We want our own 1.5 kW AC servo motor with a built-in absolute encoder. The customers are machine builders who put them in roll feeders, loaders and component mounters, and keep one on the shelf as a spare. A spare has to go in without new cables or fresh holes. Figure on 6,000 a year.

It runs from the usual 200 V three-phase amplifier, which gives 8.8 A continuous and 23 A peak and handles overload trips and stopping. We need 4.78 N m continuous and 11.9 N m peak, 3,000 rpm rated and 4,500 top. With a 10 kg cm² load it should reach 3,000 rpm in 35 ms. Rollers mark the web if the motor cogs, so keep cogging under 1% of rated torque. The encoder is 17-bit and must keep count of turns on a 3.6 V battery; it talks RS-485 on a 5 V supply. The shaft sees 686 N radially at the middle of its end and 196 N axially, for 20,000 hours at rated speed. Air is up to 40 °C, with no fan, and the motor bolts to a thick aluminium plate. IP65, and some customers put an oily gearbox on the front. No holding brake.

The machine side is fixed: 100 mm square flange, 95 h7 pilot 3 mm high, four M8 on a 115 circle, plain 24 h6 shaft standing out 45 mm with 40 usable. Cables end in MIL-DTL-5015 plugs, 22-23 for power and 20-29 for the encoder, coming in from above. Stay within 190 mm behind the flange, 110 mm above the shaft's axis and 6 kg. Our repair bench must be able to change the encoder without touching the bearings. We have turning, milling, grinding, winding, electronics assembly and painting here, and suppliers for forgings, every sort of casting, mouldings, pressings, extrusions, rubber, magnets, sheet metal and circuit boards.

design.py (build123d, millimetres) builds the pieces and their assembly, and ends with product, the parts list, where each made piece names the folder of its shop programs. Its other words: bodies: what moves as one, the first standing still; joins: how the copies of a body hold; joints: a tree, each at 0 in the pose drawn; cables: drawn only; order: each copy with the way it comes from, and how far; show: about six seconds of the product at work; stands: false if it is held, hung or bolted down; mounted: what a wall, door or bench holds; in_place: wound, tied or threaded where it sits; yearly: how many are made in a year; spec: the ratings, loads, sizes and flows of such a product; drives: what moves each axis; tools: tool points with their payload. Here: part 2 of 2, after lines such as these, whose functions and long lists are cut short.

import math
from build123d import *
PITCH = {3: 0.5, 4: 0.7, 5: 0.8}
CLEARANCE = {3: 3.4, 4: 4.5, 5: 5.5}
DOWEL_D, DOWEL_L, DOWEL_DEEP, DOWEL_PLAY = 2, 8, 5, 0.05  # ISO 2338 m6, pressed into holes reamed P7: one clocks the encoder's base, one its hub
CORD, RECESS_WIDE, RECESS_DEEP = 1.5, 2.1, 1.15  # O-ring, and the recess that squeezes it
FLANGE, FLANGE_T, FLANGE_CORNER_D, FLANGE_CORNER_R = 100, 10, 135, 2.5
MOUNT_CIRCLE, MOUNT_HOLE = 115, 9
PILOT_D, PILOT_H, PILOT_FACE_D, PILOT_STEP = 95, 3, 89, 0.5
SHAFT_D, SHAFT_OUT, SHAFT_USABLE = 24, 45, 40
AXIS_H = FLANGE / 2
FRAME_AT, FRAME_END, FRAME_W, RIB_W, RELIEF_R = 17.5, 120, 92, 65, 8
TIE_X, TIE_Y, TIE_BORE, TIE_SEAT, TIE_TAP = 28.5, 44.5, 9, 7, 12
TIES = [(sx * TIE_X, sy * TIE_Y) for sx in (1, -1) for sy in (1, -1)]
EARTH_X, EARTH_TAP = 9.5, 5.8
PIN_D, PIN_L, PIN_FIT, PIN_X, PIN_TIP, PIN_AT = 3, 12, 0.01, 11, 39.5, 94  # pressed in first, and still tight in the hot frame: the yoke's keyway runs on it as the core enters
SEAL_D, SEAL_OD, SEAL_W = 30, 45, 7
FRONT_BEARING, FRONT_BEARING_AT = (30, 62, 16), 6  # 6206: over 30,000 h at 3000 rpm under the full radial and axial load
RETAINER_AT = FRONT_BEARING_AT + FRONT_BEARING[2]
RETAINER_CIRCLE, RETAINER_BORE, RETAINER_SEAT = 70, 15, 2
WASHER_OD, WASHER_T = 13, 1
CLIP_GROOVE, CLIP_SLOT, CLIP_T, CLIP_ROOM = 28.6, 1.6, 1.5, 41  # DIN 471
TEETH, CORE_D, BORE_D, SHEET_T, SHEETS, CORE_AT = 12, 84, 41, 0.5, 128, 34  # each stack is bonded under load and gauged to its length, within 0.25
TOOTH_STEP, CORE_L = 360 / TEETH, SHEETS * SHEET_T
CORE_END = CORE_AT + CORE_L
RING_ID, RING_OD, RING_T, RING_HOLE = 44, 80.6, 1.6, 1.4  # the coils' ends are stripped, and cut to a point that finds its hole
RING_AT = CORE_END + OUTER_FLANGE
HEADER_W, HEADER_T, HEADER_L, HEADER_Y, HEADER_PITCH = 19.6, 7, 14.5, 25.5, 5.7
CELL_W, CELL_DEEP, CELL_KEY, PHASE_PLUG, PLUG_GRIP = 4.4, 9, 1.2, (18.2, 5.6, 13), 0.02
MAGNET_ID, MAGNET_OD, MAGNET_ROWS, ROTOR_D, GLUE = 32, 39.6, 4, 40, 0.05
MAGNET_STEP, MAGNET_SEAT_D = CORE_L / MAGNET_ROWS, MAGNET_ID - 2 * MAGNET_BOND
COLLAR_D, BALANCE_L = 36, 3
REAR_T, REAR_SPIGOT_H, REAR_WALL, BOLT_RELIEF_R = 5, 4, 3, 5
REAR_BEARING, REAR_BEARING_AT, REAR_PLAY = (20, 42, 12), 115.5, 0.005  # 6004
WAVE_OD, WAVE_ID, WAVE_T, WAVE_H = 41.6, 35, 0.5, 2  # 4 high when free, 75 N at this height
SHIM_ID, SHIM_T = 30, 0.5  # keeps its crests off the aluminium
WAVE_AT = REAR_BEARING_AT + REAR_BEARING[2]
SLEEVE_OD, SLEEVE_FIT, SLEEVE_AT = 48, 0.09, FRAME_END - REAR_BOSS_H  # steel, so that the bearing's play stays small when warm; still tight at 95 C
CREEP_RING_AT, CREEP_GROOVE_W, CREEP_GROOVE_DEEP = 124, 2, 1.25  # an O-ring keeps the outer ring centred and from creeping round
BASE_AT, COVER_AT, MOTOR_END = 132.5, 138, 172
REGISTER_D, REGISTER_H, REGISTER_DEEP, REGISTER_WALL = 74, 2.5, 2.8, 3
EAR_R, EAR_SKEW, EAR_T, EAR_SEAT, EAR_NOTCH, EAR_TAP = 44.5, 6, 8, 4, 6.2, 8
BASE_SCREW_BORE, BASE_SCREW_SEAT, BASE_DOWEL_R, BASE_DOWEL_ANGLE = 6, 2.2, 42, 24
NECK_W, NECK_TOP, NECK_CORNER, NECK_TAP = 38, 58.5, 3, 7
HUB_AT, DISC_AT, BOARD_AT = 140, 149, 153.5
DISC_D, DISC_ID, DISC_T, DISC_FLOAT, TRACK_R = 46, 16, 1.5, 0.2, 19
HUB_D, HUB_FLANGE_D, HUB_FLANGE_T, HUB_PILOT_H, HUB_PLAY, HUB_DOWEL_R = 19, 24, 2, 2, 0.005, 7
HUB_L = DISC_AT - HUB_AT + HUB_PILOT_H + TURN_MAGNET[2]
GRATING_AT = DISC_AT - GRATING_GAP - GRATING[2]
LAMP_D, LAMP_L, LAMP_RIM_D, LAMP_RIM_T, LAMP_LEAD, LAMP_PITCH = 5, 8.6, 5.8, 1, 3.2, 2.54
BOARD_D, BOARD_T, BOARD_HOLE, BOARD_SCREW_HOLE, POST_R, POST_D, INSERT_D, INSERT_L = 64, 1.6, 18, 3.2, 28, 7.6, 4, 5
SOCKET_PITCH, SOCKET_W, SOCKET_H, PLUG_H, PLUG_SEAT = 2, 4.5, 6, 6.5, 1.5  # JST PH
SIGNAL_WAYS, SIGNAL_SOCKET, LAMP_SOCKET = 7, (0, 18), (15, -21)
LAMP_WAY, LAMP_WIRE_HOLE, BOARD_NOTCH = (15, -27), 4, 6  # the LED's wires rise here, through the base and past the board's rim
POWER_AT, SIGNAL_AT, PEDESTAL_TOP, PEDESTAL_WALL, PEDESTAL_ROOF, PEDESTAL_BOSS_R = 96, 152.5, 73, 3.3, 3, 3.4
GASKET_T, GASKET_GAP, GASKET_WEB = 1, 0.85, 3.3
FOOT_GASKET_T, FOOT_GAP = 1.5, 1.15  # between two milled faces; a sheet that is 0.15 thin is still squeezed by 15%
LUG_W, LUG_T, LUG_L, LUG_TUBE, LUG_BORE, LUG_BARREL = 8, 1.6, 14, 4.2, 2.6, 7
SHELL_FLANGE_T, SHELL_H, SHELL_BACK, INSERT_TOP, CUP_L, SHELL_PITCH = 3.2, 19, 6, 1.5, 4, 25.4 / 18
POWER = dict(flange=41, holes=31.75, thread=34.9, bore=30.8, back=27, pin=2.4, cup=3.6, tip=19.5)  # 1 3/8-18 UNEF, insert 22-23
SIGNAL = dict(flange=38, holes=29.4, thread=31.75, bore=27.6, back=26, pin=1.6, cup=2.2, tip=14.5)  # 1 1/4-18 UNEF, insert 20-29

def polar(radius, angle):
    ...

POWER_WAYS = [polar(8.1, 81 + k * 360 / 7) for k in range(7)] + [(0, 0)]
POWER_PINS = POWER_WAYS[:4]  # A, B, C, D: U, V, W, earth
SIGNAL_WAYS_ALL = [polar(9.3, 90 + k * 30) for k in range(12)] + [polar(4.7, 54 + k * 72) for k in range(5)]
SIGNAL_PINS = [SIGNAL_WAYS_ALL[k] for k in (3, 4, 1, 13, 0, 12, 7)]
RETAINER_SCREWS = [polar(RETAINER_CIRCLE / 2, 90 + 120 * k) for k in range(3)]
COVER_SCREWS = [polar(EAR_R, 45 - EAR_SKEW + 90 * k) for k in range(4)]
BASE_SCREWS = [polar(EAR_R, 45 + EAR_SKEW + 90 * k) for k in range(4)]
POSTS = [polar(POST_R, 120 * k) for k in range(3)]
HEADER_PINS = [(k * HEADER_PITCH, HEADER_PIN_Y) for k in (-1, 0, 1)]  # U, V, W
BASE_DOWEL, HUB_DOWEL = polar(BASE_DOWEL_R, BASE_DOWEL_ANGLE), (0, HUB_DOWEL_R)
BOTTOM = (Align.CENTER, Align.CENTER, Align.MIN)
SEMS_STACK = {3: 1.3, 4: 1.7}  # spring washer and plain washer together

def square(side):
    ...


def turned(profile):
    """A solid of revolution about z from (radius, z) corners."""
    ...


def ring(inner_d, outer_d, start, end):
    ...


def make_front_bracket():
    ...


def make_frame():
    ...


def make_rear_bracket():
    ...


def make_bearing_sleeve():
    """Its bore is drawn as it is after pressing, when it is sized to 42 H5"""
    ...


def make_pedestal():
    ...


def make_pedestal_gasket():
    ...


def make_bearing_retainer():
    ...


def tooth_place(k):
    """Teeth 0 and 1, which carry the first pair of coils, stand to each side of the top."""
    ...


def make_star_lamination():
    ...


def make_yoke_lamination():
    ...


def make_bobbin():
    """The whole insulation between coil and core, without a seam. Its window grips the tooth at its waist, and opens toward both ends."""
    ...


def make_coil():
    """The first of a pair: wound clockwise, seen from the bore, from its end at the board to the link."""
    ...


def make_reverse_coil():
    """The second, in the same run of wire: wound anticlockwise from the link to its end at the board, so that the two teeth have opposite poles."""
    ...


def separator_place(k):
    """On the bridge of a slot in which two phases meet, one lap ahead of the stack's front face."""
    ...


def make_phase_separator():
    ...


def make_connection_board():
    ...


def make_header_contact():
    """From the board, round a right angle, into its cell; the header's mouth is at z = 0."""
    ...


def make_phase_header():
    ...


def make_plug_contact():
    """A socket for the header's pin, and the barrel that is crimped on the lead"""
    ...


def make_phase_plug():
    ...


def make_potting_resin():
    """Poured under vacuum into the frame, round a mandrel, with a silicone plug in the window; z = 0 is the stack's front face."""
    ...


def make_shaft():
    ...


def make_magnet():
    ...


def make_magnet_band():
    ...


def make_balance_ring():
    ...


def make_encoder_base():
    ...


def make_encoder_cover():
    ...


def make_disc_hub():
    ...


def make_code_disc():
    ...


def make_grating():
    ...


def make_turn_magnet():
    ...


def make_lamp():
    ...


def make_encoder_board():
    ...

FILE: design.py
def make_socket(ways):
    long = (ways + 1) * SOCKET_PITCH - 0.1
    with BuildPart() as socket:
        Box(long, SOCKET_W, SOCKET_H, align=BOTTOM)
        with Locations((0, 0, PLUG_SEAT)):
            Box(long - 1, SOCKET_W - 1, SOCKET_H, align=BOTTOM, mode=Mode.SUBTRACT)
            with Locations((0, SOCKET_W / 2)):
                Box(long - 4, 2, SOCKET_H, align=BOTTOM, mode=Mode.SUBTRACT)  # keyway
    return socket.part


def make_plug(ways):
    long = (ways + 1) * SOCKET_PITCH - 0.1
    with BuildPart() as plug:
        Box(long - 1 + PLUG_GRIP, SOCKET_W - 1 + PLUG_GRIP, PLUG_H, align=BOTTOM)
        with Locations((0, SOCKET_W / 2 - 0.5)):
            Box(long - 4.2, 1, PLUG_H, align=BOTTOM)  # key
        with Locations((0, 0, PLUG_H - 1)):
            Box(long, SOCKET_W, 1, align=BOTTOM)
    return plug.part


# ---------------------------------------------------------------- bought parts
def make_shell(size):
    crest, bore, back, top = size["thread"] / 2, size["bore"] / 2, size["back"] / 2, SHELL_FLANGE_T + SHELL_H
    root, first = crest - 0.85, SHELL_FLANGE_T + 2
    thread = [(r, first + (k + share) * SHELL_PITCH) for k in range(11) for r, share in ((root, 0), (crest, 0.38), (crest, 0.5), (root, 0.88))]
    with BuildPart() as shell:
        with BuildSketch():
            RectangleRounded(size["flange"], size["flange"], 4)
            with Locations(square(size["holes"])):
                Circle(3.2 / 2, mode=Mode.SUBTRACT)
        extrude(amount=SHELL_FLANGE_T)
        add(turned([(0, -SHELL_BACK), (back, -SHELL_BACK), (back, 0), (root, 0), *thread, (root, top - 0.3), (root - 0.3, top), (0, top)]))
        add(turned([(0, -SHELL_BACK), (back - 1, -SHELL_BACK), (back - 1, INSERT_TOP), (bore, INSERT_TOP), (bore, top), (0, top)]), mode=Mode.SUBTRACT)
        with Locations((0, -bore, INSERT_TOP)):
            Box(2.2, 2, SHELL_H + SHELL_FLANGE_T - INSERT_TOP - 1, align=BOTTOM)  # polarising key
    return shell.part


def make_insert(size, ways, fitted):
    with BuildPart() as insert:
        add(ring(0, size["back"] - 2, -SHELL_BACK, INSERT_TOP))
        with Locations(fitted):
            Hole(size["pin"] / 2)
        with Locations([(x, y, INSERT_TOP) for x, y in ways if (x, y) not in fitted]):
            Hole(size["pin"] / 2, 1)  # plugged ways
    return insert.part


def make_contact(size):
    pin, cup, end = size["pin"] / 2, size["cup"] / 2, -SHELL_BACK - CUP_L
    with BuildPart() as contact:
        add(turned([(0, end + 3), (cup - 0.4, end + 3), (cup - 0.4, end), (cup, end), (cup, -SHELL_BACK), (pin, -SHELL_BACK), (pin, size["tip"]), (0, size["tip"])]))
        fillet(contact.edges().group_by(Axis.Z)[-1], pin - 0.1)
    return contact.part


def make_shell_gasket(size):
    with BuildPart() as gasket:
        with BuildSketch():
            RectangleRounded(size["flange"], size["flange"], 4)
            Circle(size["back"] / 2 + 1, mode=Mode.SUBTRACT)
            with Locations(square(size["holes"])):
                Circle(CLEARANCE[3] / 2, mode=Mode.SUBTRACT)
        extrude(amount=GASKET_T)
    return gasket.part


def bearing_sizes(bearing):
    """Pitch radius, ball radius and width."""
    bore, outside, width = bearing
    return (bore + outside) / 4, (outside - bore) * 0.14, width


def raceway(bearing):
    pitch, ball, width = bearing_sizes(bearing)
    return Pos(0, 0, width / 2) * Solid.make_torus(pitch, ball + 0.03)


def make_outer_ring(bearing):
    (pitch, ball, width), rim = bearing_sizes(bearing), bearing[1] / 2
    lip, land = pitch - 0.6 * ball + 0.15, pitch + 0.6 * ball
    with BuildPart() as outer:
        add(turned([(rim - 0.4, 0), (rim, 0.4), (rim, width - 0.4), (rim - 0.4, width), (land, width), (land, width - 0.4), (lip, width - 0.4), (lip, width - 1.2), (land, width - 1.2),
                    (land, 1.2), (lip, 1.2), (lip, 0.4), (land, 0.4), (land, 0)]))  # with both seals
        add(raceway(bearing), mode=Mode.SUBTRACT)
    return outer.part


def make_inner_ring(bearing):
    (pitch, ball, width), bore = bearing_sizes(bearing), bearing[0] / 2
    with BuildPart() as inner:
        add(turned([(bore + 0.5, 0), (pitch - 0.6 * ball, 0), (pitch - 0.6 * ball, width), (bore + 0.5, width), (bore, width - 0.5), (bore, 0.5)]))
        add(raceway(bearing), mode=Mode.SUBTRACT)
    return inner.part


def make_balls(bearing, count):
    pitch, ball, width = bearing_sizes(bearing)
    with BuildPart() as balls:
        add(ring(2 * pitch - 0.7 * ball, 2 * pitch + 0.7 * ball, width / 2 - 0.6, width / 2 + 0.6))  # cage
        with Locations((0, 0, width / 2)):
            with PolarLocations(pitch, count):
                Sphere(ball)
    return balls.part


def make_oil_seal():
    """The air side lies on z = 0; the open side, with the garter spring, faces +z."""
    r, room, w = SEAL_D / 2, (SEAL_OD - SEAL_D) / 2, SEAL_W
    case = [(0.93, 0), (1, 0.1), (1, 0.9), (0.93, 1), (0.7, 1), (0.66, 0.95), (0.66, 0.28)]
    lip = [(0.3, 0.28), (0.25, 0.42), (0.3, 0.56), (0.3, 0.76), (0.42, 0.8), (0.42, 0.88), (0.34, 0.95), (0.12, 0.95), (0, 0.72), (0.16, 0.28), (0.18, 0)]
    with BuildPart() as seal:
        add(turned([(r + a * room, b * w) for a, b in case] + [(r + a * w, b * w) for a, b in lip]))
        with Locations((0, 0, 0.66 * w)):
            Torus(r + 0.34 * w, 0.07 * w)
    return seal.part


def make_circlip():
    inner, back, lug, gap = CLIP_GROOVE / 2, 3.5, 5, 4.2
    across = gap / 2 + 2
    with BuildPart() as clip:
        with BuildSketch():
            with Locations((0, 0.2 * back)):
                Circle(inner + 0.8 * back)
            with Locations((-across, -0.6 * inner), (across, -0.6 * inner)):
                Rectangle(4, inner + lug, align=(Align.CENTER, Align.MAX))
            Circle(inner + lug, mode=Mode.INTERSECT)
            Circle(inner, mode=Mode.SUBTRACT)
            Rectangle(gap, inner + 2 * lug, align=(Align.CENTER, Align.MAX), mode=Mode.SUBTRACT)
            with Locations([(side * across, -math.sqrt((inner + lug - 2) ** 2 - across**2)) for side in (1, -1)]):
                Circle(1, mode=Mode.SUBTRACT)  # for the pliers
        extrude(amount=CLIP_T)
    return clip.part


def make_wave_washer():
    wave = (WAVE_H - WAVE_T) / 2
    rims = [Edge.make_spline([(*polar(d / 2, a), wave + wave * math.cos(math.radians(3 * a))) for a in range(0, 360, 10)], periodic=True) for d in (WAVE_ID, WAVE_OD)]
    with BuildPart() as washer:
        extrude(Face.make_surface_from_curves(*rims), amount=WAVE_T, dir=(0, 0, 1))
    return washer.part


def make_shim():
    return ring(SHIM_ID, REAR_BEARING[1], 0, SHIM_T)


def make_dowel(d, length):
    with BuildPart() as dowel:
        Cylinder(d / 2, length, align=BOTTOM)
        chamfer(dowel.edges().filter_by(GeomType.CIRCLE), d / 10)
    return dowel.part


def make_thread_insert():
    return ring(3, INSERT_D, -INSERT_L, 0)


def make_o_ring(bore):
    with BuildPart() as o_ring:
        Torus((bore + CORD) / 2, CORD / 2)
    return o_ring.part


def make_sealing_washer():
    return ring(4.1, WASHER_OD, 0, WASHER_T)


def shank(size, length):
    return [(0, -length), (size / 2 - 0.6 * PITCH[size], -length), (size / 2, 0.7 * PITCH[size] - length), (size / 2, 0)]


def make_cap_screw(size, length):
    head, key = {3: (5.5, 2.5), 4: (7, 3), 5: (8.5, 4)}[size]
    with BuildPart() as screw:
        add(turned([*shank(size, length), (head / 2, 0), (head / 2, 0.9 * size), (0.45 * head, size), (0, size)]))
        with BuildSketch(Plane.XY.offset(size)):
            RegularPolygon(key / 2, 6, major_radius=False)
        extrude(amount=-0.55 * size, mode=Mode.SUBTRACT)
    return screw.part


def make_sems_screw(size, length):
    """A cross-recessed pan head with a captive spring washer and plain washer, which bears on z = 0."""
    plain, plain_t, spring, head, high = {3: (7, 0.5, 5.4, 5.6, 2.2), 4: (8, 0.8, 7, 7, 2.8)}[size]
    stack = SEMS_STACK[size]
    with BuildPart() as screw:
        add(turned([*shank(size, length - stack), (plain / 2, 0), (plain / 2, plain_t), (spring / 2, plain_t), (spring / 2, stack - 0.2), (spring / 2 - 0.3, stack),
                    (head / 2, stack), (head / 2, stack + high), (0, stack + high)]))
        fillet(screw.edges().group_by(Axis.Z)[-1], high / 2)
        with BuildSketch(Plane.XY.offset(stack + high)):
            Rectangle(size, size / 4)
            Rectangle(size / 4, size)
        extrude(amount=-0.7 * high, taper=8, mode=Mode.SUBTRACT)
    return screw.part


def make_earth_lug():
    with BuildPart() as lug:
        with BuildSketch():
            Circle(LUG_W / 2)
            Rectangle(LUG_W / 2 + 0.1, LUG_W, align=(Align.MIN, Align.CENTER))
            Circle(4.3 / 2, mode=Mode.SUBTRACT)
        extrude(amount=LUG_T)
        with BuildSketch(Plane.YZ.offset(LUG_W / 2)):
            with Locations((0, LUG_T / 2)):
                RectangleRounded(LUG_W, LUG_T, 0.2 * LUG_T)
        with BuildSketch(Plane.YZ.offset(LUG_L - LUG_BARREL)):
            with Locations((0, LUG_TUBE / 2)):
                RectangleRounded(LUG_TUBE, LUG_TUBE, LUG_TUBE / 2 - 0.02)
        loft()
        with BuildSketch(Plane.YZ.offset(LUG_L)):
            with Locations((0, LUG_TUBE / 2)):
                Circle(LUG_TUBE / 2)
                Circle(LUG_BORE / 2, mode=Mode.SUBTRACT)
        extrude(amount=-LUG_BARREL - 0.1)
    return lug.part


# ---------------------------------------------------------------- places
MOTOR = Plane((0, 0, AXIS_H), x_dir=(-1, 0, 0), z_dir=(0, 1, 0)).location
FORWARD = Rot(0, 180, 0)
FRAME_TOP = Pos(0, POWER_AT, FLANGE)
POWER_PLACE = Pos(0, POWER_AT, AXIS_H + PEDESTAL_TOP + GASKET_GAP)
SIGNAL_PLACE = Pos(0, SIGNAL_AT, AXIS_H + NECK_TOP + GASKET_GAP)
UNDER_SHELL, ON_SHELL = Pos(0, 0, -(GASKET_T + GASKET_GAP) / 2), Pos(0, 0, SHELL_FLANGE_T)


def at(station, x=0, y=0):
    return MOTOR * Pos(x, y, station)


HEADER_PLACE = Pos(0, RING_AT + RING_T + HEADER_T / 2, AXIS_H + HEADER_Y + HEADER_L)


if __name__ == "__main__":
    star_lamination, yoke_lamination, bobbin, separator = make_star_lamination(), make_yoke_lamination(), make_bobbin(), make_phase_separator()
    coil, reverse_coil, magnet, balance_ring = make_coil(), make_reverse_coil(), make_magnet(), make_balance_ring()
    dowel, thread_insert = make_dowel(DOWEL_D, DOWEL_L), make_thread_insert()
    frame_o_ring, encoder_o_ring, sealing_washer = make_o_ring(CORE_D), make_o_ring(REGISTER_D), make_sealing_washer()
    power_contact, signal_contact, header_contact, plug_contact = make_contact(POWER), make_contact(SIGNAL), make_header_contact(), make_plug_contact()
    front_bolt, rear_bolt, retainer_screw = make_cap_screw(5, 20), make_cap_screw(5, 14), make_cap_screw(4, 25)
    base_screw, cover_screw = make_cap_screw(3, 8), make_cap_screw(3, 16)
    long_sems, short_sems, board_sems = make_sems_screw(3, 35), make_sems_screw(3, 10), make_sems_screw(3, 8)
    assembly = Compound(children=[
        at(FRAME_AT) * make_frame(),  # Frame-1
        at(0) * make_front_bracket(),  # Front bracket-1
        at(FRAME_END) * make_rear_bracket(),  # Rear bracket-1
        *[at(TIE_SEAT, x, y) * FORWARD * front_bolt for x, y in TIES],  # Front bolt
        *[at(FRAME_END + REAR_T, x, y) * rear_bolt for x, y in TIES],  # Rear bolt
        *[at(s) * frame_o_ring for s in (FRAME_AT + RECESS_DEEP / 2, FRAME_END - RECESS_DEEP / 2)],  # Frame O-ring
        at(SEAL_W - PILOT_H) * FORWARD * make_oil_seal(),  # Oil seal-1
        at(RETAINER_AT) * make_bearing_retainer(),  # Bearing retainer-1
        *[at(RETAINER_SEAT, x, y) * FORWARD * sealing_washer for x, y in RETAINER_SCREWS],  # Sealing washer
        *[at(RETAINER_SEAT - WASHER_T, x, y) * FORWARD * retainer_screw for x, y in RETAINER_SCREWS],  # Retainer screw
        at(FRONT_BEARING_AT) * make_outer_ring(FRONT_BEARING),  # Front bearing outer ring-1
        at(FRONT_BEARING_AT) * make_inner_ring(FRONT_BEARING),  # Front bearing inner ring-1
        at(FRONT_BEARING_AT) * make_balls(FRONT_BEARING, 9),  # Front bearing balls-1
        at(REAR_BEARING_AT) * make_outer_ring(REAR_BEARING),  # Rear bearing outer ring-1
        at(REAR_BEARING_AT) * make_inner_ring(REAR_BEARING),  # Rear bearing inner ring-1
        at(REAR_BEARING_AT) * make_balls(REAR_BEARING, 9),  # Rear bearing balls-1
        at(WAVE_AT) * make_wave_washer(),  # Wave washer-1
        at(WAVE_AT + WAVE_H) * make_shim(),  # Shim-1
        at(SLEEVE_AT) * make_bearing_sleeve(),  # Bearing sleeve-1
        at(CREEP_RING_AT) * make_o_ring(REAR_BEARING[1]),  # Bearing O-ring-1
        *[at(CORE_AT + k * SHEET_T) * star_lamination for k in range(SHEETS)],  # Star lamination
        *[at(CORE_AT + k * SHEET_T) * yoke_lamination for k in range(SHEETS)],  # Yoke lamination
        *[at(CORE_AT) * tooth_place(k) * bobbin for k in range(TEETH)],  # Bobbin
        *[at(CORE_AT) * tooth_place(k) * coil for k in range(0, TEETH, 2)],  # Coil
        *[at(CORE_AT) * tooth_place(k) * reverse_coil for k in range(1, TEETH, 2)],  # Reverse coil
        *[at(CORE_AT) * separator_place(k) * separator for k in range(TEETH // 2)],  # Phase separator
        at(RING_AT) * make_connection_board(),  # Connection board-1
        HEADER_PLACE * make_phase_header(),  # Phase header-1
        *[HEADER_PLACE * Pos(-x, 0) * header_contact for x, _ in HEADER_PINS],  # Header contact
        HEADER_PLACE * make_phase_plug(),  # Phase plug-1
        *[HEADER_PLACE * Pos(-x, 0) * plug_contact for x, _ in HEADER_PINS],  # Plug contact
        at(CORE_AT) * make_potting_resin(),  # Potting resin-1
        Pos(-PIN_X, PIN_AT, AXIS_H + PIN_TIP) * make_dowel(PIN_D, PIN_L),  # Stator pin-1
        at(0) * make_shaft(),  # Shaft-1
        *[at(CORE_AT + row * MAGNET_STEP + GLUE / 2) * magnet for row in range(MAGNET_ROWS)],  # Magnet
        at(CORE_AT) * make_magnet_band(),  # Magnet band-1
        *[at(s) * balance_ring for s in (CORE_AT - BALANCE_L, CORE_END)],  # Balance ring
        at(FRONT_BEARING_AT - CLIP_T) * make_circlip(),  # Circlip-1
        FRAME_TOP * Pos(0, 0, (FOOT_GAP - FOOT_GASKET_T) / 2) * make_pedestal_gasket(),  # Pedestal gasket-1
        FRAME_TOP * Pos(0, 0, FOOT_GAP) * make_pedestal(),  # Pedestal-1
        FRAME_TOP * Pos(EARTH_X, 0) * Rot(0, 0, -90) * make_earth_lug(),  # Earth lug-1
        FRAME_TOP * Pos(EARTH_X, 0, LUG_T) * make_sems_screw(4, 8),  # Earth screw-1
        POWER_PLACE * UNDER_SHELL * make_shell_gasket(POWER),  # Power gasket-1
        POWER_PLACE * make_shell(POWER),  # Power receptacle shell-1
        POWER_PLACE * make_insert(POWER, POWER_WAYS, POWER_PINS),  # Power receptacle insert-1
        *[POWER_PLACE * Pos(x, y) * power_contact for x, y in POWER_PINS],  # Power contact
        *[POWER_PLACE * ON_SHELL * Pos(x, y) * long_sems for x, y in square(POWER["holes"])],  # Pedestal screw
        at(BASE_AT) * make_encoder_base(),  # Encoder base-1
        *[at(s + RECESS_DEEP / 2) * encoder_o_ring for s in (BASE_AT, COVER_AT)],  # Encoder O-ring
        *[at(BASE_AT + BASE_SCREW_SEAT, x, y) * base_screw for x, y in BASE_SCREWS],  # Base screw
        at(COVER_AT - LAMP_RIM_T, 0, -TRACK_R) * make_lamp(),  # Infrared LED-1
        *[at(BOARD_AT, x, y) * thread_insert for x, y in POSTS],  # Thread insert
        *[at(s - DOWEL_DEEP, *place) * dowel for s, place in ((BASE_AT, BASE_DOWEL), (HUB_AT, HUB_DOWEL))],  # Dowel
        at(GRATING_AT, 0, -TRACK_R) * make_grating(),  # Grating-1
        at(HUB_AT) * make_disc_hub(),  # Disc hub-1
        at(DISC_AT) * make_code_disc(),  # Code disc-1
        at(DISC_AT + HUB_PILOT_H) * make_turn_magnet(),  # Turn magnet-1
        at(HUB_AT + HUB_L) * make_cap_screw(4, 16),  # Hub screw-1
        at(BOARD_AT) * make_encoder_board(),  # Encoder board-1
        *[at(BOARD_AT + BOARD_T, x, y) * board_sems for x, y in POSTS],  # Board screw
        at(BOARD_AT + BOARD_T, *SIGNAL_SOCKET) * make_socket(SIGNAL_WAYS),  # Signal socket-1
        at(BOARD_AT + BOARD_T + PLUG_SEAT, *SIGNAL_SOCKET) * make_plug(SIGNAL_WAYS),  # Signal plug-1
        at(BOARD_AT + BOARD_T, *LAMP_SOCKET) * make_socket(2),  # LED socket-1
        at(BOARD_AT + BOARD_T + PLUG_SEAT, *LAMP_SOCKET) * make_plug(2),  # LED plug-1
        at(COVER_AT) * make_encoder_cover(),  # Encoder cover-1
        *[at(COVER_AT + EAR_SEAT, x, y) * cover_screw for x, y in COVER_SCREWS],  # Cover screw
        SIGNAL_PLACE * UNDER_SHELL * make_shell_gasket(SIGNAL),  # Signal gasket-1
        SIGNAL_PLACE * make_shell(SIGNAL),  # Signal receptacle shell-1
        SIGNAL_PLACE * make_insert(SIGNAL, SIGNAL_WAYS_ALL, SIGNAL_PINS),  # Signal receptacle insert-1
        *[SIGNAL_PLACE * Pos(x, y) * signal_contact for x, y in SIGNAL_PINS],  # Signal contact
        *[SIGNAL_PLACE * ON_SHELL * Pos(x, y) * short_sems for x, y in square(SIGNAL["holes"])],  # Receptacle screw
    ])


# ---------------------------------------------------------------- product
def copies(name, count):
    return [f"{name}-{k + 1}" for k in range(count)]


def spot(place, *point):
    return [round(v, 2) for v in (place * Pos(*point)).position]


def way(place, *direction):
    return [round(v, 3) for v in (place * Pos(*direction)).position - place.position]


def cable(d, finish, *points):
    return {"d": d, "finish": finish, "through": [["stator", place, heading] for place, heading in points]}


def made(name, material, finish, **more):
    return {"folder": name, "material": material, "finish": finish, **more}


def bought(name, material, finish, grams, **more):
    return {"bought": name, "material": material, "finish": finish, "grams": grams, **more}


def sems(size, length, finish, grams):
    thread = {"male": True, "d": size, "pitch": PITCH[size], "from": [0, 0, 0], "to": [0, 0, SEMS_STACK[size] - length]}
    return bought(f"pan head sems screw M{size}x{length}, with captive spring and plain washers", "steel", finish, grams, threads=[thread])


FRONT, REAR, UP, DOWN, LEFT, RIGHT = [0, -1, 0], [0, 1, 0], [0, 0, 1], [0, 0, -1], [-1, 0, 0], [1, 0, 0]
PAINT = "#585d69 paint"
LEAD_D, LEAD_BEND, SIGNAL_D, SIGNAL_BEND, SIGNAL_LOOP = 2, 7, 0.9, 3.3, (-9.5, 4)


def phase_lead(k, finish, out):
    """From the plug forward in the lane at x = out, round in the pedestal's nose, and back into its cup: the pedestal lifts far enough to reach plug and lug."""
    plug, cup = spot(HEADER_PLACE, (1 - k) * HEADER_PITCH, 0, PHASE_PLUG[2]), spot(POWER_PLACE, *POWER_PINS[k], -SHELL_BACK - CUP_L)
    nose, low, aside = POWER_AT - 2.5 * LEAD_BEND, FLANGE + LEAD_D / 2 + 0.3, out - plug[0]
    return cable(LEAD_D, finish, (plug, UP), ([out - aside / 4, plug[1] - LEAD_BEND, plug[2] + LEAD_BEND], [aside / 12, -1, 0]), ([out, nose + LEAD_BEND + 3, plug[2] + LEAD_BEND + 1], [0, -0.95, 0.3]),
                 ([out, nose, low + 2 * LEAD_BEND], FRONT), ([(out + cup[0]) / 2, nose - LEAD_BEND, low + LEAD_BEND], DOWN), ([cup[0], nose, low], REAR),
                 ([cup[0], cup[1] - cup[2] + low, low], REAR), (cup, UP))


def earth_lead():
    barrel, cup = spot(FRAME_TOP, EARTH_X, -LUG_L, LUG_TUBE / 2), spot(POWER_PLACE, *POWER_PINS[3], -SHELL_BACK - CUP_L)
    loop, level = (barrel[0] - cup[0]) / 2, cup[2] - LEAD_BEND
    return cable(LEAD_D, "green plastic", (barrel, FRONT), ([cup[0] + loop, barrel[1] - loop, level - 1], [-0.95, 0, 0.3]), ([cup[0], cup[1] - LEAD_BEND, level], REAR), (cup, UP))


def signal_wire(k, finish):
    """From the plug, by a loop behind the board, up through the cover's neck into its cup: the cover draws back far enough to reach the plug."""
    x, y = (SIGNAL_WAYS // 2 - k) * SOCKET_PITCH, SIGNAL_SOCKET[1]
    plug, (centre_x, centre_y) = BOARD_AT + BOARD_T + PLUG_SEAT + PLUG_H, SIGNAL_LOOP
    level, radius = at(plug + SIGNAL_BEND), x - centre_x
    cup = spot(SIGNAL_PLACE, *SIGNAL_PINS[k], -SHELL_BACK - CUP_L)
    return cable(SIGNAL_D, finish, (spot(at(plug), x, y, 0), REAR), (spot(level, x, y - SIGNAL_BEND, 0), DOWN), (spot(level, x, centre_y, 0), DOWN),
                 (spot(level, centre_x, centre_y - radius, 0), RIGHT), (spot(level, centre_x - radius, centre_y, 0), UP), (spot(level, (centre_x - radius) / 2, y + SOCKET_W, 0), UP), (cup, UP))


def lamp_wire(side, finish):
    """From the LED's leg, under the base, back through its floor, past the board's rim, and over into the plug."""
    x, y = LAMP_WAY[0] + side * SOCKET_PITCH / 2, LAMP_WAY[1]
    under, leg, plug = at(BASE_AT + 1.2), -TRACK_R + side * LAMP_PITCH / 2, at(BOARD_AT + BOARD_T + PLUG_SEAT + PLUG_H)
    radius = (LAMP_SOCKET[1] - y) / 2
    return cable(SIGNAL_D, finish, (spot(under, 0.3, leg, 0), LEFT), (spot(under, LAMP_WAY[0] - SIGNAL_BEND, y + side / 2, 0), LEFT), (spot(under, LAMP_WAY[0], y + side / 2, SIGNAL_BEND), REAR),
                 (spot(plug, x, y, 0), REAR), (spot(plug, x, y + radius, radius), UP), (spot(plug, x, LAMP_SOCKET[1], 0), FRONT))


def put(names, toward, travel):
    return {"put": [names] if isinstance(names, str) else names, "from": toward, "travel": travel}


def outward(angle):
    return way(MOTOR * Rot(0, 0, angle), 0, 1, 0)


def stack(name, sheets):
    return {"group": name, "steps": [{"put": [sheets[0]]}, *[put(sheet, REAR, 5) for sheet in sheets[1:]]]}


STAR, YOKE, MAGNETS = copies("Star lamination", SHEETS), copies("Yoke lamination", SHEETS), copies("Magnet", MAGNET_ROWS)
BOBBINS, SEPARATORS = copies("Bobbin", TEETH), copies("Phase separator", TEETH // 2)
COILS = [coil for pair in zip(copies("Coil", TEETH // 2), copies("Reverse coil", TEETH // 2)) for coil in pair]
POWER_CONTACTS, SIGNAL_CONTACTS = copies("Power contact", len(POWER_PINS)), copies("Signal contact", len(SIGNAL_PINS))
HEADER_CONTACTS, PLUG_CONTACTS = (copies(f"{part} contact", len(HEADER_PINS)) for part in ("Header", "Plug"))
FRONT_BEARING_PARTS, REAR_BEARING_PARTS = ([f"{end} bearing {part}-1" for part in ("outer ring", "inner ring", "balls")] for end in ("Front", "Rear"))
BEARING_6206, BEARING_6004 = "deep groove ball bearing 6206-2RZ, 30 x 62 x 16, sealed", "deep groove ball bearing 6004-2RZ, 20 x 42 x 12, sealed"
POWER_RECEPTACLE = "box mount receptacle CE05-2A22-23P, 500 V 23 A, IP67"
SIGNAL_RECEPTACLE = "box mount receptacle MS3102A20-29P, 13 A"
POWER_HEADER, POWER_PLUG = (f"{kind}, 3 ways, 5.7 pitch, keyed, 600 V 23 A, 125 C" for kind in ("right-angle board header", "plug with crimped contacts"))
WINDING_WIRE = "enamelled copper winding wire 1.0, IEC 60317-13 grade 2, class 200: 5 m, {} wound"

product = {
    "name": "AC servo motor, 1.5 kW",
    "yearly": 6000,
    "pieces": {
        "Frame": made("frame", "aluminium 6063-T6", PAINT),
        "Front bracket": made("front_bracket", "aluminium A356", "aluminium"),  # bright on its turned face; its rim is painted like the frame
        "Rear bracket": made("rear_bracket", "aluminium A380", PAINT),
        "Pedestal": made("pedestal", "aluminium A380", PAINT),
        "Pedestal gasket": made("pedestal_gasket", "rubber NBR", "black rubber"),
        "Bearing retainer": made("bearing_retainer", "structural steel S355", "zinc steel"),
        "Bearing sleeve": made("bearing_sleeve", "steel C45", "steel"),
        "Star lamination": made("star_lamination", "electrical steel M400-50A", "steel"),
        "Yoke lamination": made("yoke_lamination", "electrical steel M400-50A", "steel"),
        "Bobbin": made("bobbin", "PPS-GF40", "black plastic"),
        "Connection board": made("connection_board", "FR4", "green"),
        "Shaft": made("shaft", "steel C45", "ground steel"),
        "Balance ring": made("balance_ring", "brass C360", "brass"),
        "Encoder base": made("encoder_base", "PPS-GF40", PAINT.replace("paint", "plastic")),  # moulded in the paint's colour
        "Encoder cover": made("encoder_cover", "aluminium A380", PAINT),
        "Disc hub": made("disc_hub", "aluminium 6061-T6", "aluminium"),
        "Encoder board": made("encoder_board", "FR4", "green"),
        "Coil": bought(WINDING_WIRE.format("right-hand"), "copper", "copper", 35.5),
        "Reverse coil": bought(WINDING_WIRE.format("left-hand"), "copper", "copper", 35.5),
        "Phase separator": bought("aramid insulating paper, class 220, strip 17 x 0.25, cut to 76", "aramid paper", "#e8dfc0 plastic", 0.3),
        "Potting resin": bought("filled epoxy potting resin, class H, 180 C", "epoxy resin", "black plastic", 111),
        "Phase header": bought(POWER_HEADER, "LCP", "black plastic", 2.4),
        "Header contact": bought(POWER_HEADER, "copper alloy", "tin", 0.2),
        "Phase plug": bought(POWER_PLUG, "LCP", "black plastic", 2.2),
        "Plug contact": bought(POWER_PLUG, "copper alloy", "tin", 0.5),

        "Magnet": bought("sintered neodymium ring magnet N42SH, radially oriented, 39.6 x 32 x 16, 150 C", "neodymium magnet", "nickel", 51),
        "Magnet band": bought("glass fibre and epoxy banding tape, 0.2 thick as wound", "glass fibre", "#c9b978 plastic", 3),
        "Front bearing outer ring": bought(BEARING_6206, "bearing steel", "ground steel", 100),
        "Front bearing inner ring": bought(BEARING_6206, "bearing steel", "ground steel", 62),
        "Front bearing balls": bought(BEARING_6206, "bearing steel", "ground steel", 38),
        "Rear bearing outer ring": bought(BEARING_6004, "bearing steel", "ground steel", 37),
        "Rear bearing inner ring": bought(BEARING_6004, "bearing steel", "ground steel", 22),
        "Rear bearing balls": bought(BEARING_6004, "bearing steel", "ground steel", 10),
        "Oil seal": bought("rotary shaft seal 30 x 45 x 7, type A, fkm", "rubber", "black rubber", 13),
        "Circlip": bought("shaft circlip DIN 471 30 x 1.5, groove 28.6 x 1.6", "spring steel", "blackened spring steel", 3.2),
        "Wave washer": bought("wave spring washer for bearing 6004, 41.6 x 35 x 0.5, 75 N", "spring steel", "bright steel", 1.6, flexible=True),
        "Shim": bought("shim ring DIN 988 30 x 42 x 0.5", "steel", "bright steel", 2.7),
        "Stator pin": {"bought": "ISO2338 3x12"},
        "Dowel": {"bought": "ISO2338 2x8"},
        "Thread insert": {"bought": "INSERT M3x5"},
        "Bearing O-ring": {"bought": "ORING 42x1.5"},
        "Frame O-ring": {"bought": "ORING 84x1.5"},
        "Encoder O-ring": {"bought": "ORING 74x1.5"},
        "Sealing washer": bought("sealing washer M4, 13 x 1, nitrile-coated steel", "steel", "blackened steel", 0.8),
        "Front bolt": {"bought": "ISO4762 M5x20", "finish": "blackened steel"},
        "Rear bolt": {"bought": "ISO4762 M5x14", "finish": PAINT},
        "Retainer screw": {"bought": "ISO4762 M4x25", "finish": "blackened steel"},
        "Base screw": {"bought": "ISO4762 M3x8"},
        "Cover screw": {"bought": "ISO4762 M3x16", "material": "stainless steel 304", "finish": "blackened steel"},  # stainless: they pass little heat
        "Hub screw": {"bought": "ISO4762 M4x16", "finish": "stainless steel"},
        "Pedestal screw": sems(3, 35, PAINT, 2.3),
        "Receptacle screw": sems(3, 10, PAINT, 1.1),
        "Board screw": sems(3, 8, "zinc steel", 1),
        "Earth screw": sems(4, 8, "zinc steel", 2),
        "Earth lug": bought("bare ring terminal 2.5 mm2, M4", "copper, tinned", "tin", 1.2),
        "Power receptacle shell": bought(POWER_RECEPTACLE, "aluminium", "#47484d paint", 19),
        "Power receptacle insert": bought(POWER_RECEPTACLE, "PBT", "black plastic", 6),
        "Power contact": bought(POWER_RECEPTACLE, "brass", "silver", 1.2),
        "Power gasket": bought("flange gasket for receptacle shell 22, nitrile, 1 thick", "rubber NBR", "black rubber", 1.2),
        "Signal receptacle shell": bought(SIGNAL_RECEPTACLE, "aluminium", "#47484d paint", 17),
        "Signal receptacle insert": bought(SIGNAL_RECEPTACLE, "PBT", "black plastic", 5),
        "Signal contact": bought(SIGNAL_RECEPTACLE, "brass", "silver", 0.4),
        "Signal gasket": bought("flange gasket for receptacle shell 20, nitrile, 1 thick", "rubber NBR", "black rubber", 1),
        "Code disc": bought("chrome-on-glass code disc 46 x 16 x 1.5, 17 bit absolute", "glass", "clear", 5.5),
        "Grating": bought("chrome-on-glass index grating 9 x 8 x 1", "glass", "clear", 0.2),
        "Infrared LED": bought("infrared LED 5 mm with collimating lens, 850 nm, 1.5 V 30 mA", "epoxy", "clear", 0.3),
        "Turn magnet": bought("ring magnet 15 x 10 x 5, magnetised across, neodymium", "neodymium magnet", "nickel", 3.7),
        "Signal socket": bought("JST PH header B7B-PH-K, 7 ways, 2 A", "PA66", "white plastic", 0.4),
        "Signal plug": bought("JST PH plug PHR-7 with crimped contacts, 2 A", "PA66", "white plastic", 0.5),
        "LED socket": bought("JST PH header B2B-PH-K, 2 ways, 2 A", "PA66", "white plastic", 0.15),
        "LED plug": bought("JST PH plug PHR-2 with crimped contacts, 2 A", "PA66", "white plastic", 0.15),
    },
    "bodies": {
        "stator": ["Frame-1"],
        "rotor": ["Shaft-1", *MAGNETS, "Magnet band-1", *copies("Balance ring", 2), "Circlip-1", *FRONT_BEARING_PARTS[1:], *REAR_BEARING_PARTS[1:],
                  "Disc hub-1", "Code disc-1", "Turn magnet-1", "Hub screw-1", "Dowel-2"],  # the balls go round at 0.4 of the shaft's speed
    },
    # Cap screws go in with removable thread lock; those of the retainer at 0.8 N m, 1 kN each, against 271 N of thrust and preload.
    "joins": [
        *[[a, b, "glue"] for sheets in (STAR, YOKE) for a, b in zip(sheets, sheets[1:])],  # bonding varnish
        *[[star, yoke, "press"] for star, yoke in zip(STAR, YOKE)],
        *[[sheet, "Frame-1", "press"] for sheet in YOKE],  # the frame is shrunk on at 180 C
        ["Stator pin-1", "Frame-1", "press"], ["Bearing sleeve-1", "Rear bracket-1", "press"], ["Dowel-1", "Rear bracket-1", "press"],
        *[[part, "Potting resin-1", "glue"] for part in ("Frame-1", *BOBBINS, *COILS, *SEPARATORS, "Connection board-1", "Phase header-1")],
        *[[part, "Connection board-1", "solder"] for part in (*COILS, *HEADER_CONTACTS)],
        *[[part, "Shaft-1", "glue"] for part in (*MAGNETS, *copies("Balance ring", 2))],  # neutral-curing (addition, by heat), low-volatile silicone adhesive, with 0.07 spacer beads that centre the rings; cured with the band at 130 C, never cold
        *[["Magnet band-1", magnet, "glue"] for magnet in MAGNETS],
        *[[part, "Shaft-1", "press"] for part in ("Dowel-2", FRONT_BEARING_PARTS[1], REAR_BEARING_PARTS[1])],
        ["Circlip-1", "Shaft-1", "snap"],
        ["Oil seal-1", "Front bracket-1", "press"],
        ["Code disc-1", "Disc hub-1", "glue"], ["Turn magnet-1", "Disc hub-1", "glue"],  # the magnet by its end face, with elastic adhesive: its bore stays dry, so that the warm hub has room
        ["Grating-1", "Encoder base-1", "glue"], ["Infrared LED-1", "Encoder base-1", "glue"],
        *[[insert, "Encoder base-1", "press"] for insert in copies("Thread insert", 3)],  # set hot
        ["Signal socket-1", "Encoder board-1", "solder"], ["LED socket-1", "Encoder board-1", "solder"],
        ["Signal plug-1", "Signal socket-1", "press"], ["LED plug-1", "LED socket-1", "press"], ["Phase plug-1", "Phase header-1", "press"],  # friction locks, parted by hand
    ],
    "joints": [{"name": "shaft", "type": "hinge", "on": "stator", "moves": "rotor", "at": [0, 0, AXIS_H], "axis": REAR}],
    "drives": [{"joint": "shaft", "by": [STAR[SHEETS // 3], MAGNETS[1]], "rated": 4.78, "peak": 11.9, "speed": 4500 * 6, "brake": False}],
    "tools": [{"on": "Shaft-1", "at": [0, -SHAFT_OUT / 2, AXIS_H], "payload_kg": 70}],
    # Rails, all from the amplifier, which stands in its own cabinet and holds the overcurrent and overload trips, the stop circuit and the dynamic brake:
    #   U, V, W  inverter, 200 V class, 8.8 A rated, 23 A peak: power contacts A, B, C, three 1.5 mm2 ETFE leads, phase plug and header, connection board, coils
    #   earth    power contact D, green lead, lug on the bare frame; brackets, pedestal and shells through bare faces and screws
    #   Both receptacles come with their harness soldered on at the bench; on the motor there are only plugs and the earth screw.
    #   5 V      0.1 A: signal receptacle, harness, J1 of the encoder board; it feeds the LED, and through 3.3 V the optical array, the controller and the RS-485 driver
    #   serial   RS-485 pair: signal receptacle, harness, J1, past a TVS array to the driver
    #   LED      27 mA from the board's transistor, J2, two wires
    #   3.6 V    battery, under 0.1 mA: harness, J1, turn sensors and counter
    "cables": [
        phase_lead(0, "red plastic", 4.3), phase_lead(1, "white plastic", -1.6), phase_lead(2, "black plastic", -10.8), earth_lead(),
        *[signal_wire(k, f"{colour} plastic") for k, colour in enumerate(("red", "black", "blue", "purple", "orange", "brown", "green"))],
        lamp_wire(1, "red plastic"), lamp_wire(-1, "black plastic"),
    ],
    "order": [
        stack("star", STAR), stack("yoke", YOKE),
        *[{"group": f"pole {k + 1}", "steps": [{"put": [BOBBINS[k]]}, {"put": [COILS[k]], "in_place": "wound"}]} for k in range(TEETH)],
        {"group": "connection", "steps": [{"put": ["Connection board-1"]}, put(["Phase header-1", *HEADER_CONTACTS], REAR, 10)]},
        {"group": "wound stator", "steps": [
            {"put": ["@star"]}, *[put(f"@pole {k + 1}", outward((k - 0.5) * TOOTH_STEP), 20) for k in range(TEETH)],
            *[put(separator, outward((2 * k + 1) * TOOTH_STEP), 20) for k, separator in enumerate(SEPARATORS)],
            put("@yoke", FRONT, 75), put("@connection", REAR, 10)]},
        {"group": "rotor", "steps": [
            {"put": ["Shaft-1"]}, put("Dowel-2", REAR, 15), *[put(part, REAR, 120) for part in ("Balance ring-1", *MAGNETS, "Balance ring-2")],
            {"put": ["Magnet band-1"], "in_place": "wound"},
            put(FRONT_BEARING_PARTS, FRONT, 75), put("Circlip-1", FRONT, 60),
            put("Bearing retainer-1", REAR, 135), put("Front bracket-1", FRONT, 75),
            put(copies("Sealing washer", 3), FRONT, 15), put(copies("Retainer screw", 3), FRONT, 35), put("Frame O-ring-1", REAR, 140)]},
        {"group": "power receptacle", "steps": [{"put": ["Power receptacle shell-1", "Power receptacle insert-1", *POWER_CONTACTS]}]},
        {"group": "signal receptacle", "steps": [{"put": ["Signal receptacle shell-1", "Signal receptacle insert-1", *SIGNAL_CONTACTS]}]},
        {"group": "rear bracket", "steps": [{"put": ["Rear bracket-1"]}, put("Bearing sleeve-1", FRONT, 20), put("Bearing O-ring-1", FRONT, 15), put("Dowel-1", REAR, 10)]},
        {"group": "pedestal", "steps": [{"put": ["Pedestal-1"]}, put("Power gasket-1", UP, 10), put("@power receptacle", UP, 20)]},
        {"group": "cover", "steps": [{"put": ["Encoder cover-1"]}, put("Signal gasket-1", UP, 10), put("@signal receptacle", UP, 20), put(copies("Receptacle screw", 4), UP, 30)]},
        {"group": "base", "steps": [{"put": ["Encoder base-1"]}, put(copies("Thread insert", 3), REAR, 10), put("Infrared LED-1", FRONT, 20), put("Grating-1", REAR, 15)]},
        {"group": "disc", "steps": [{"put": ["Disc hub-1"]}, put("Code disc-1", REAR, 15), put("Turn magnet-1", REAR, 15)]},  # the disc is centred here
        {"group": "board", "steps": [{"put": ["Encoder board-1"]}, put(["Signal socket-1", "LED socket-1"], REAR, 10)]},
        {"put": ["Frame-1"]}, put("Stator pin-1", UP, 15), put("@wound stator", REAR, 105), {"put": ["Potting resin-1"], "in_place": "poured"},
        put("@rotor", FRONT, 140), put(copies("Front bolt", 4), FRONT, 35),
        put(REAR_BEARING_PARTS, REAR, 40), put("Frame O-ring-2", REAR, 35), put("Wave washer-1", REAR, 30), put("Shim-1", REAR, 30), put("@rear bracket", REAR, 40), put(copies("Rear bolt", 4), REAR, 30),
        put("Oil seal-1", FRONT, 55),
        put("Pedestal gasket-1", UP, 15), put("Earth lug-1", UP, 10), put("Earth screw-1", UP, 15), put(["Phase plug-1", *PLUG_CONTACTS], UP, 25),
        put("@pedestal", UP, 15), put(copies("Pedestal screw", 4), UP, 55),
        put("Encoder O-ring-1", REAR, 25), put("@base", REAR, 25), put(copies("Base screw", 4), REAR, 30),
        put("@disc", REAR, 25), put("Hub screw-1", REAR, 25), put("@board", REAR, 25), put(copies("Board screw", 3), REAR, 15),
        put("LED plug-1", REAR, 15), put("Encoder O-ring-2", REAR, 35), put("Signal plug-1", REAR, 15),
        put("@cover", REAR, 40), put(copies("Cover screw", 4), REAR, 50),
    ],
    "show": [{"move": {"shaft": 720}, "seconds": 1.5}, {"move": {"shaft": 630}, "seconds": 0.6}, {"move": {"shaft": 990}, "seconds": 0.9}, {"move": {"shaft": -450}, "seconds": 2}, {"move": {"shaft": 0}, "seconds": 1}],
    "stands": False,
    "mounted": ["Front bracket-1"],
    "spec": {
        "size": [FLANGE, SHAFT_OUT + MOTOR_END, 146], "grams": 5000, "volts": 200, "watts": 1500, "ip": 65,
        "mates": [["Front bracket-1", f"PCD {MOUNT_CIRCLE}"]],
        "loads": [{"on": "Shaft-1", "newtons": 686, "way": [0, 0, -1], "at": [0, -SHAFT_OUT / 2, AXIS_H]}, {"on": "Shaft-1", "newtons": 196, "way": REAR, "at": [0, -SHAFT_OUT, AXIS_H]},
                  {"joint": "shaft", "newton_metres": 11.9}],
    },
}
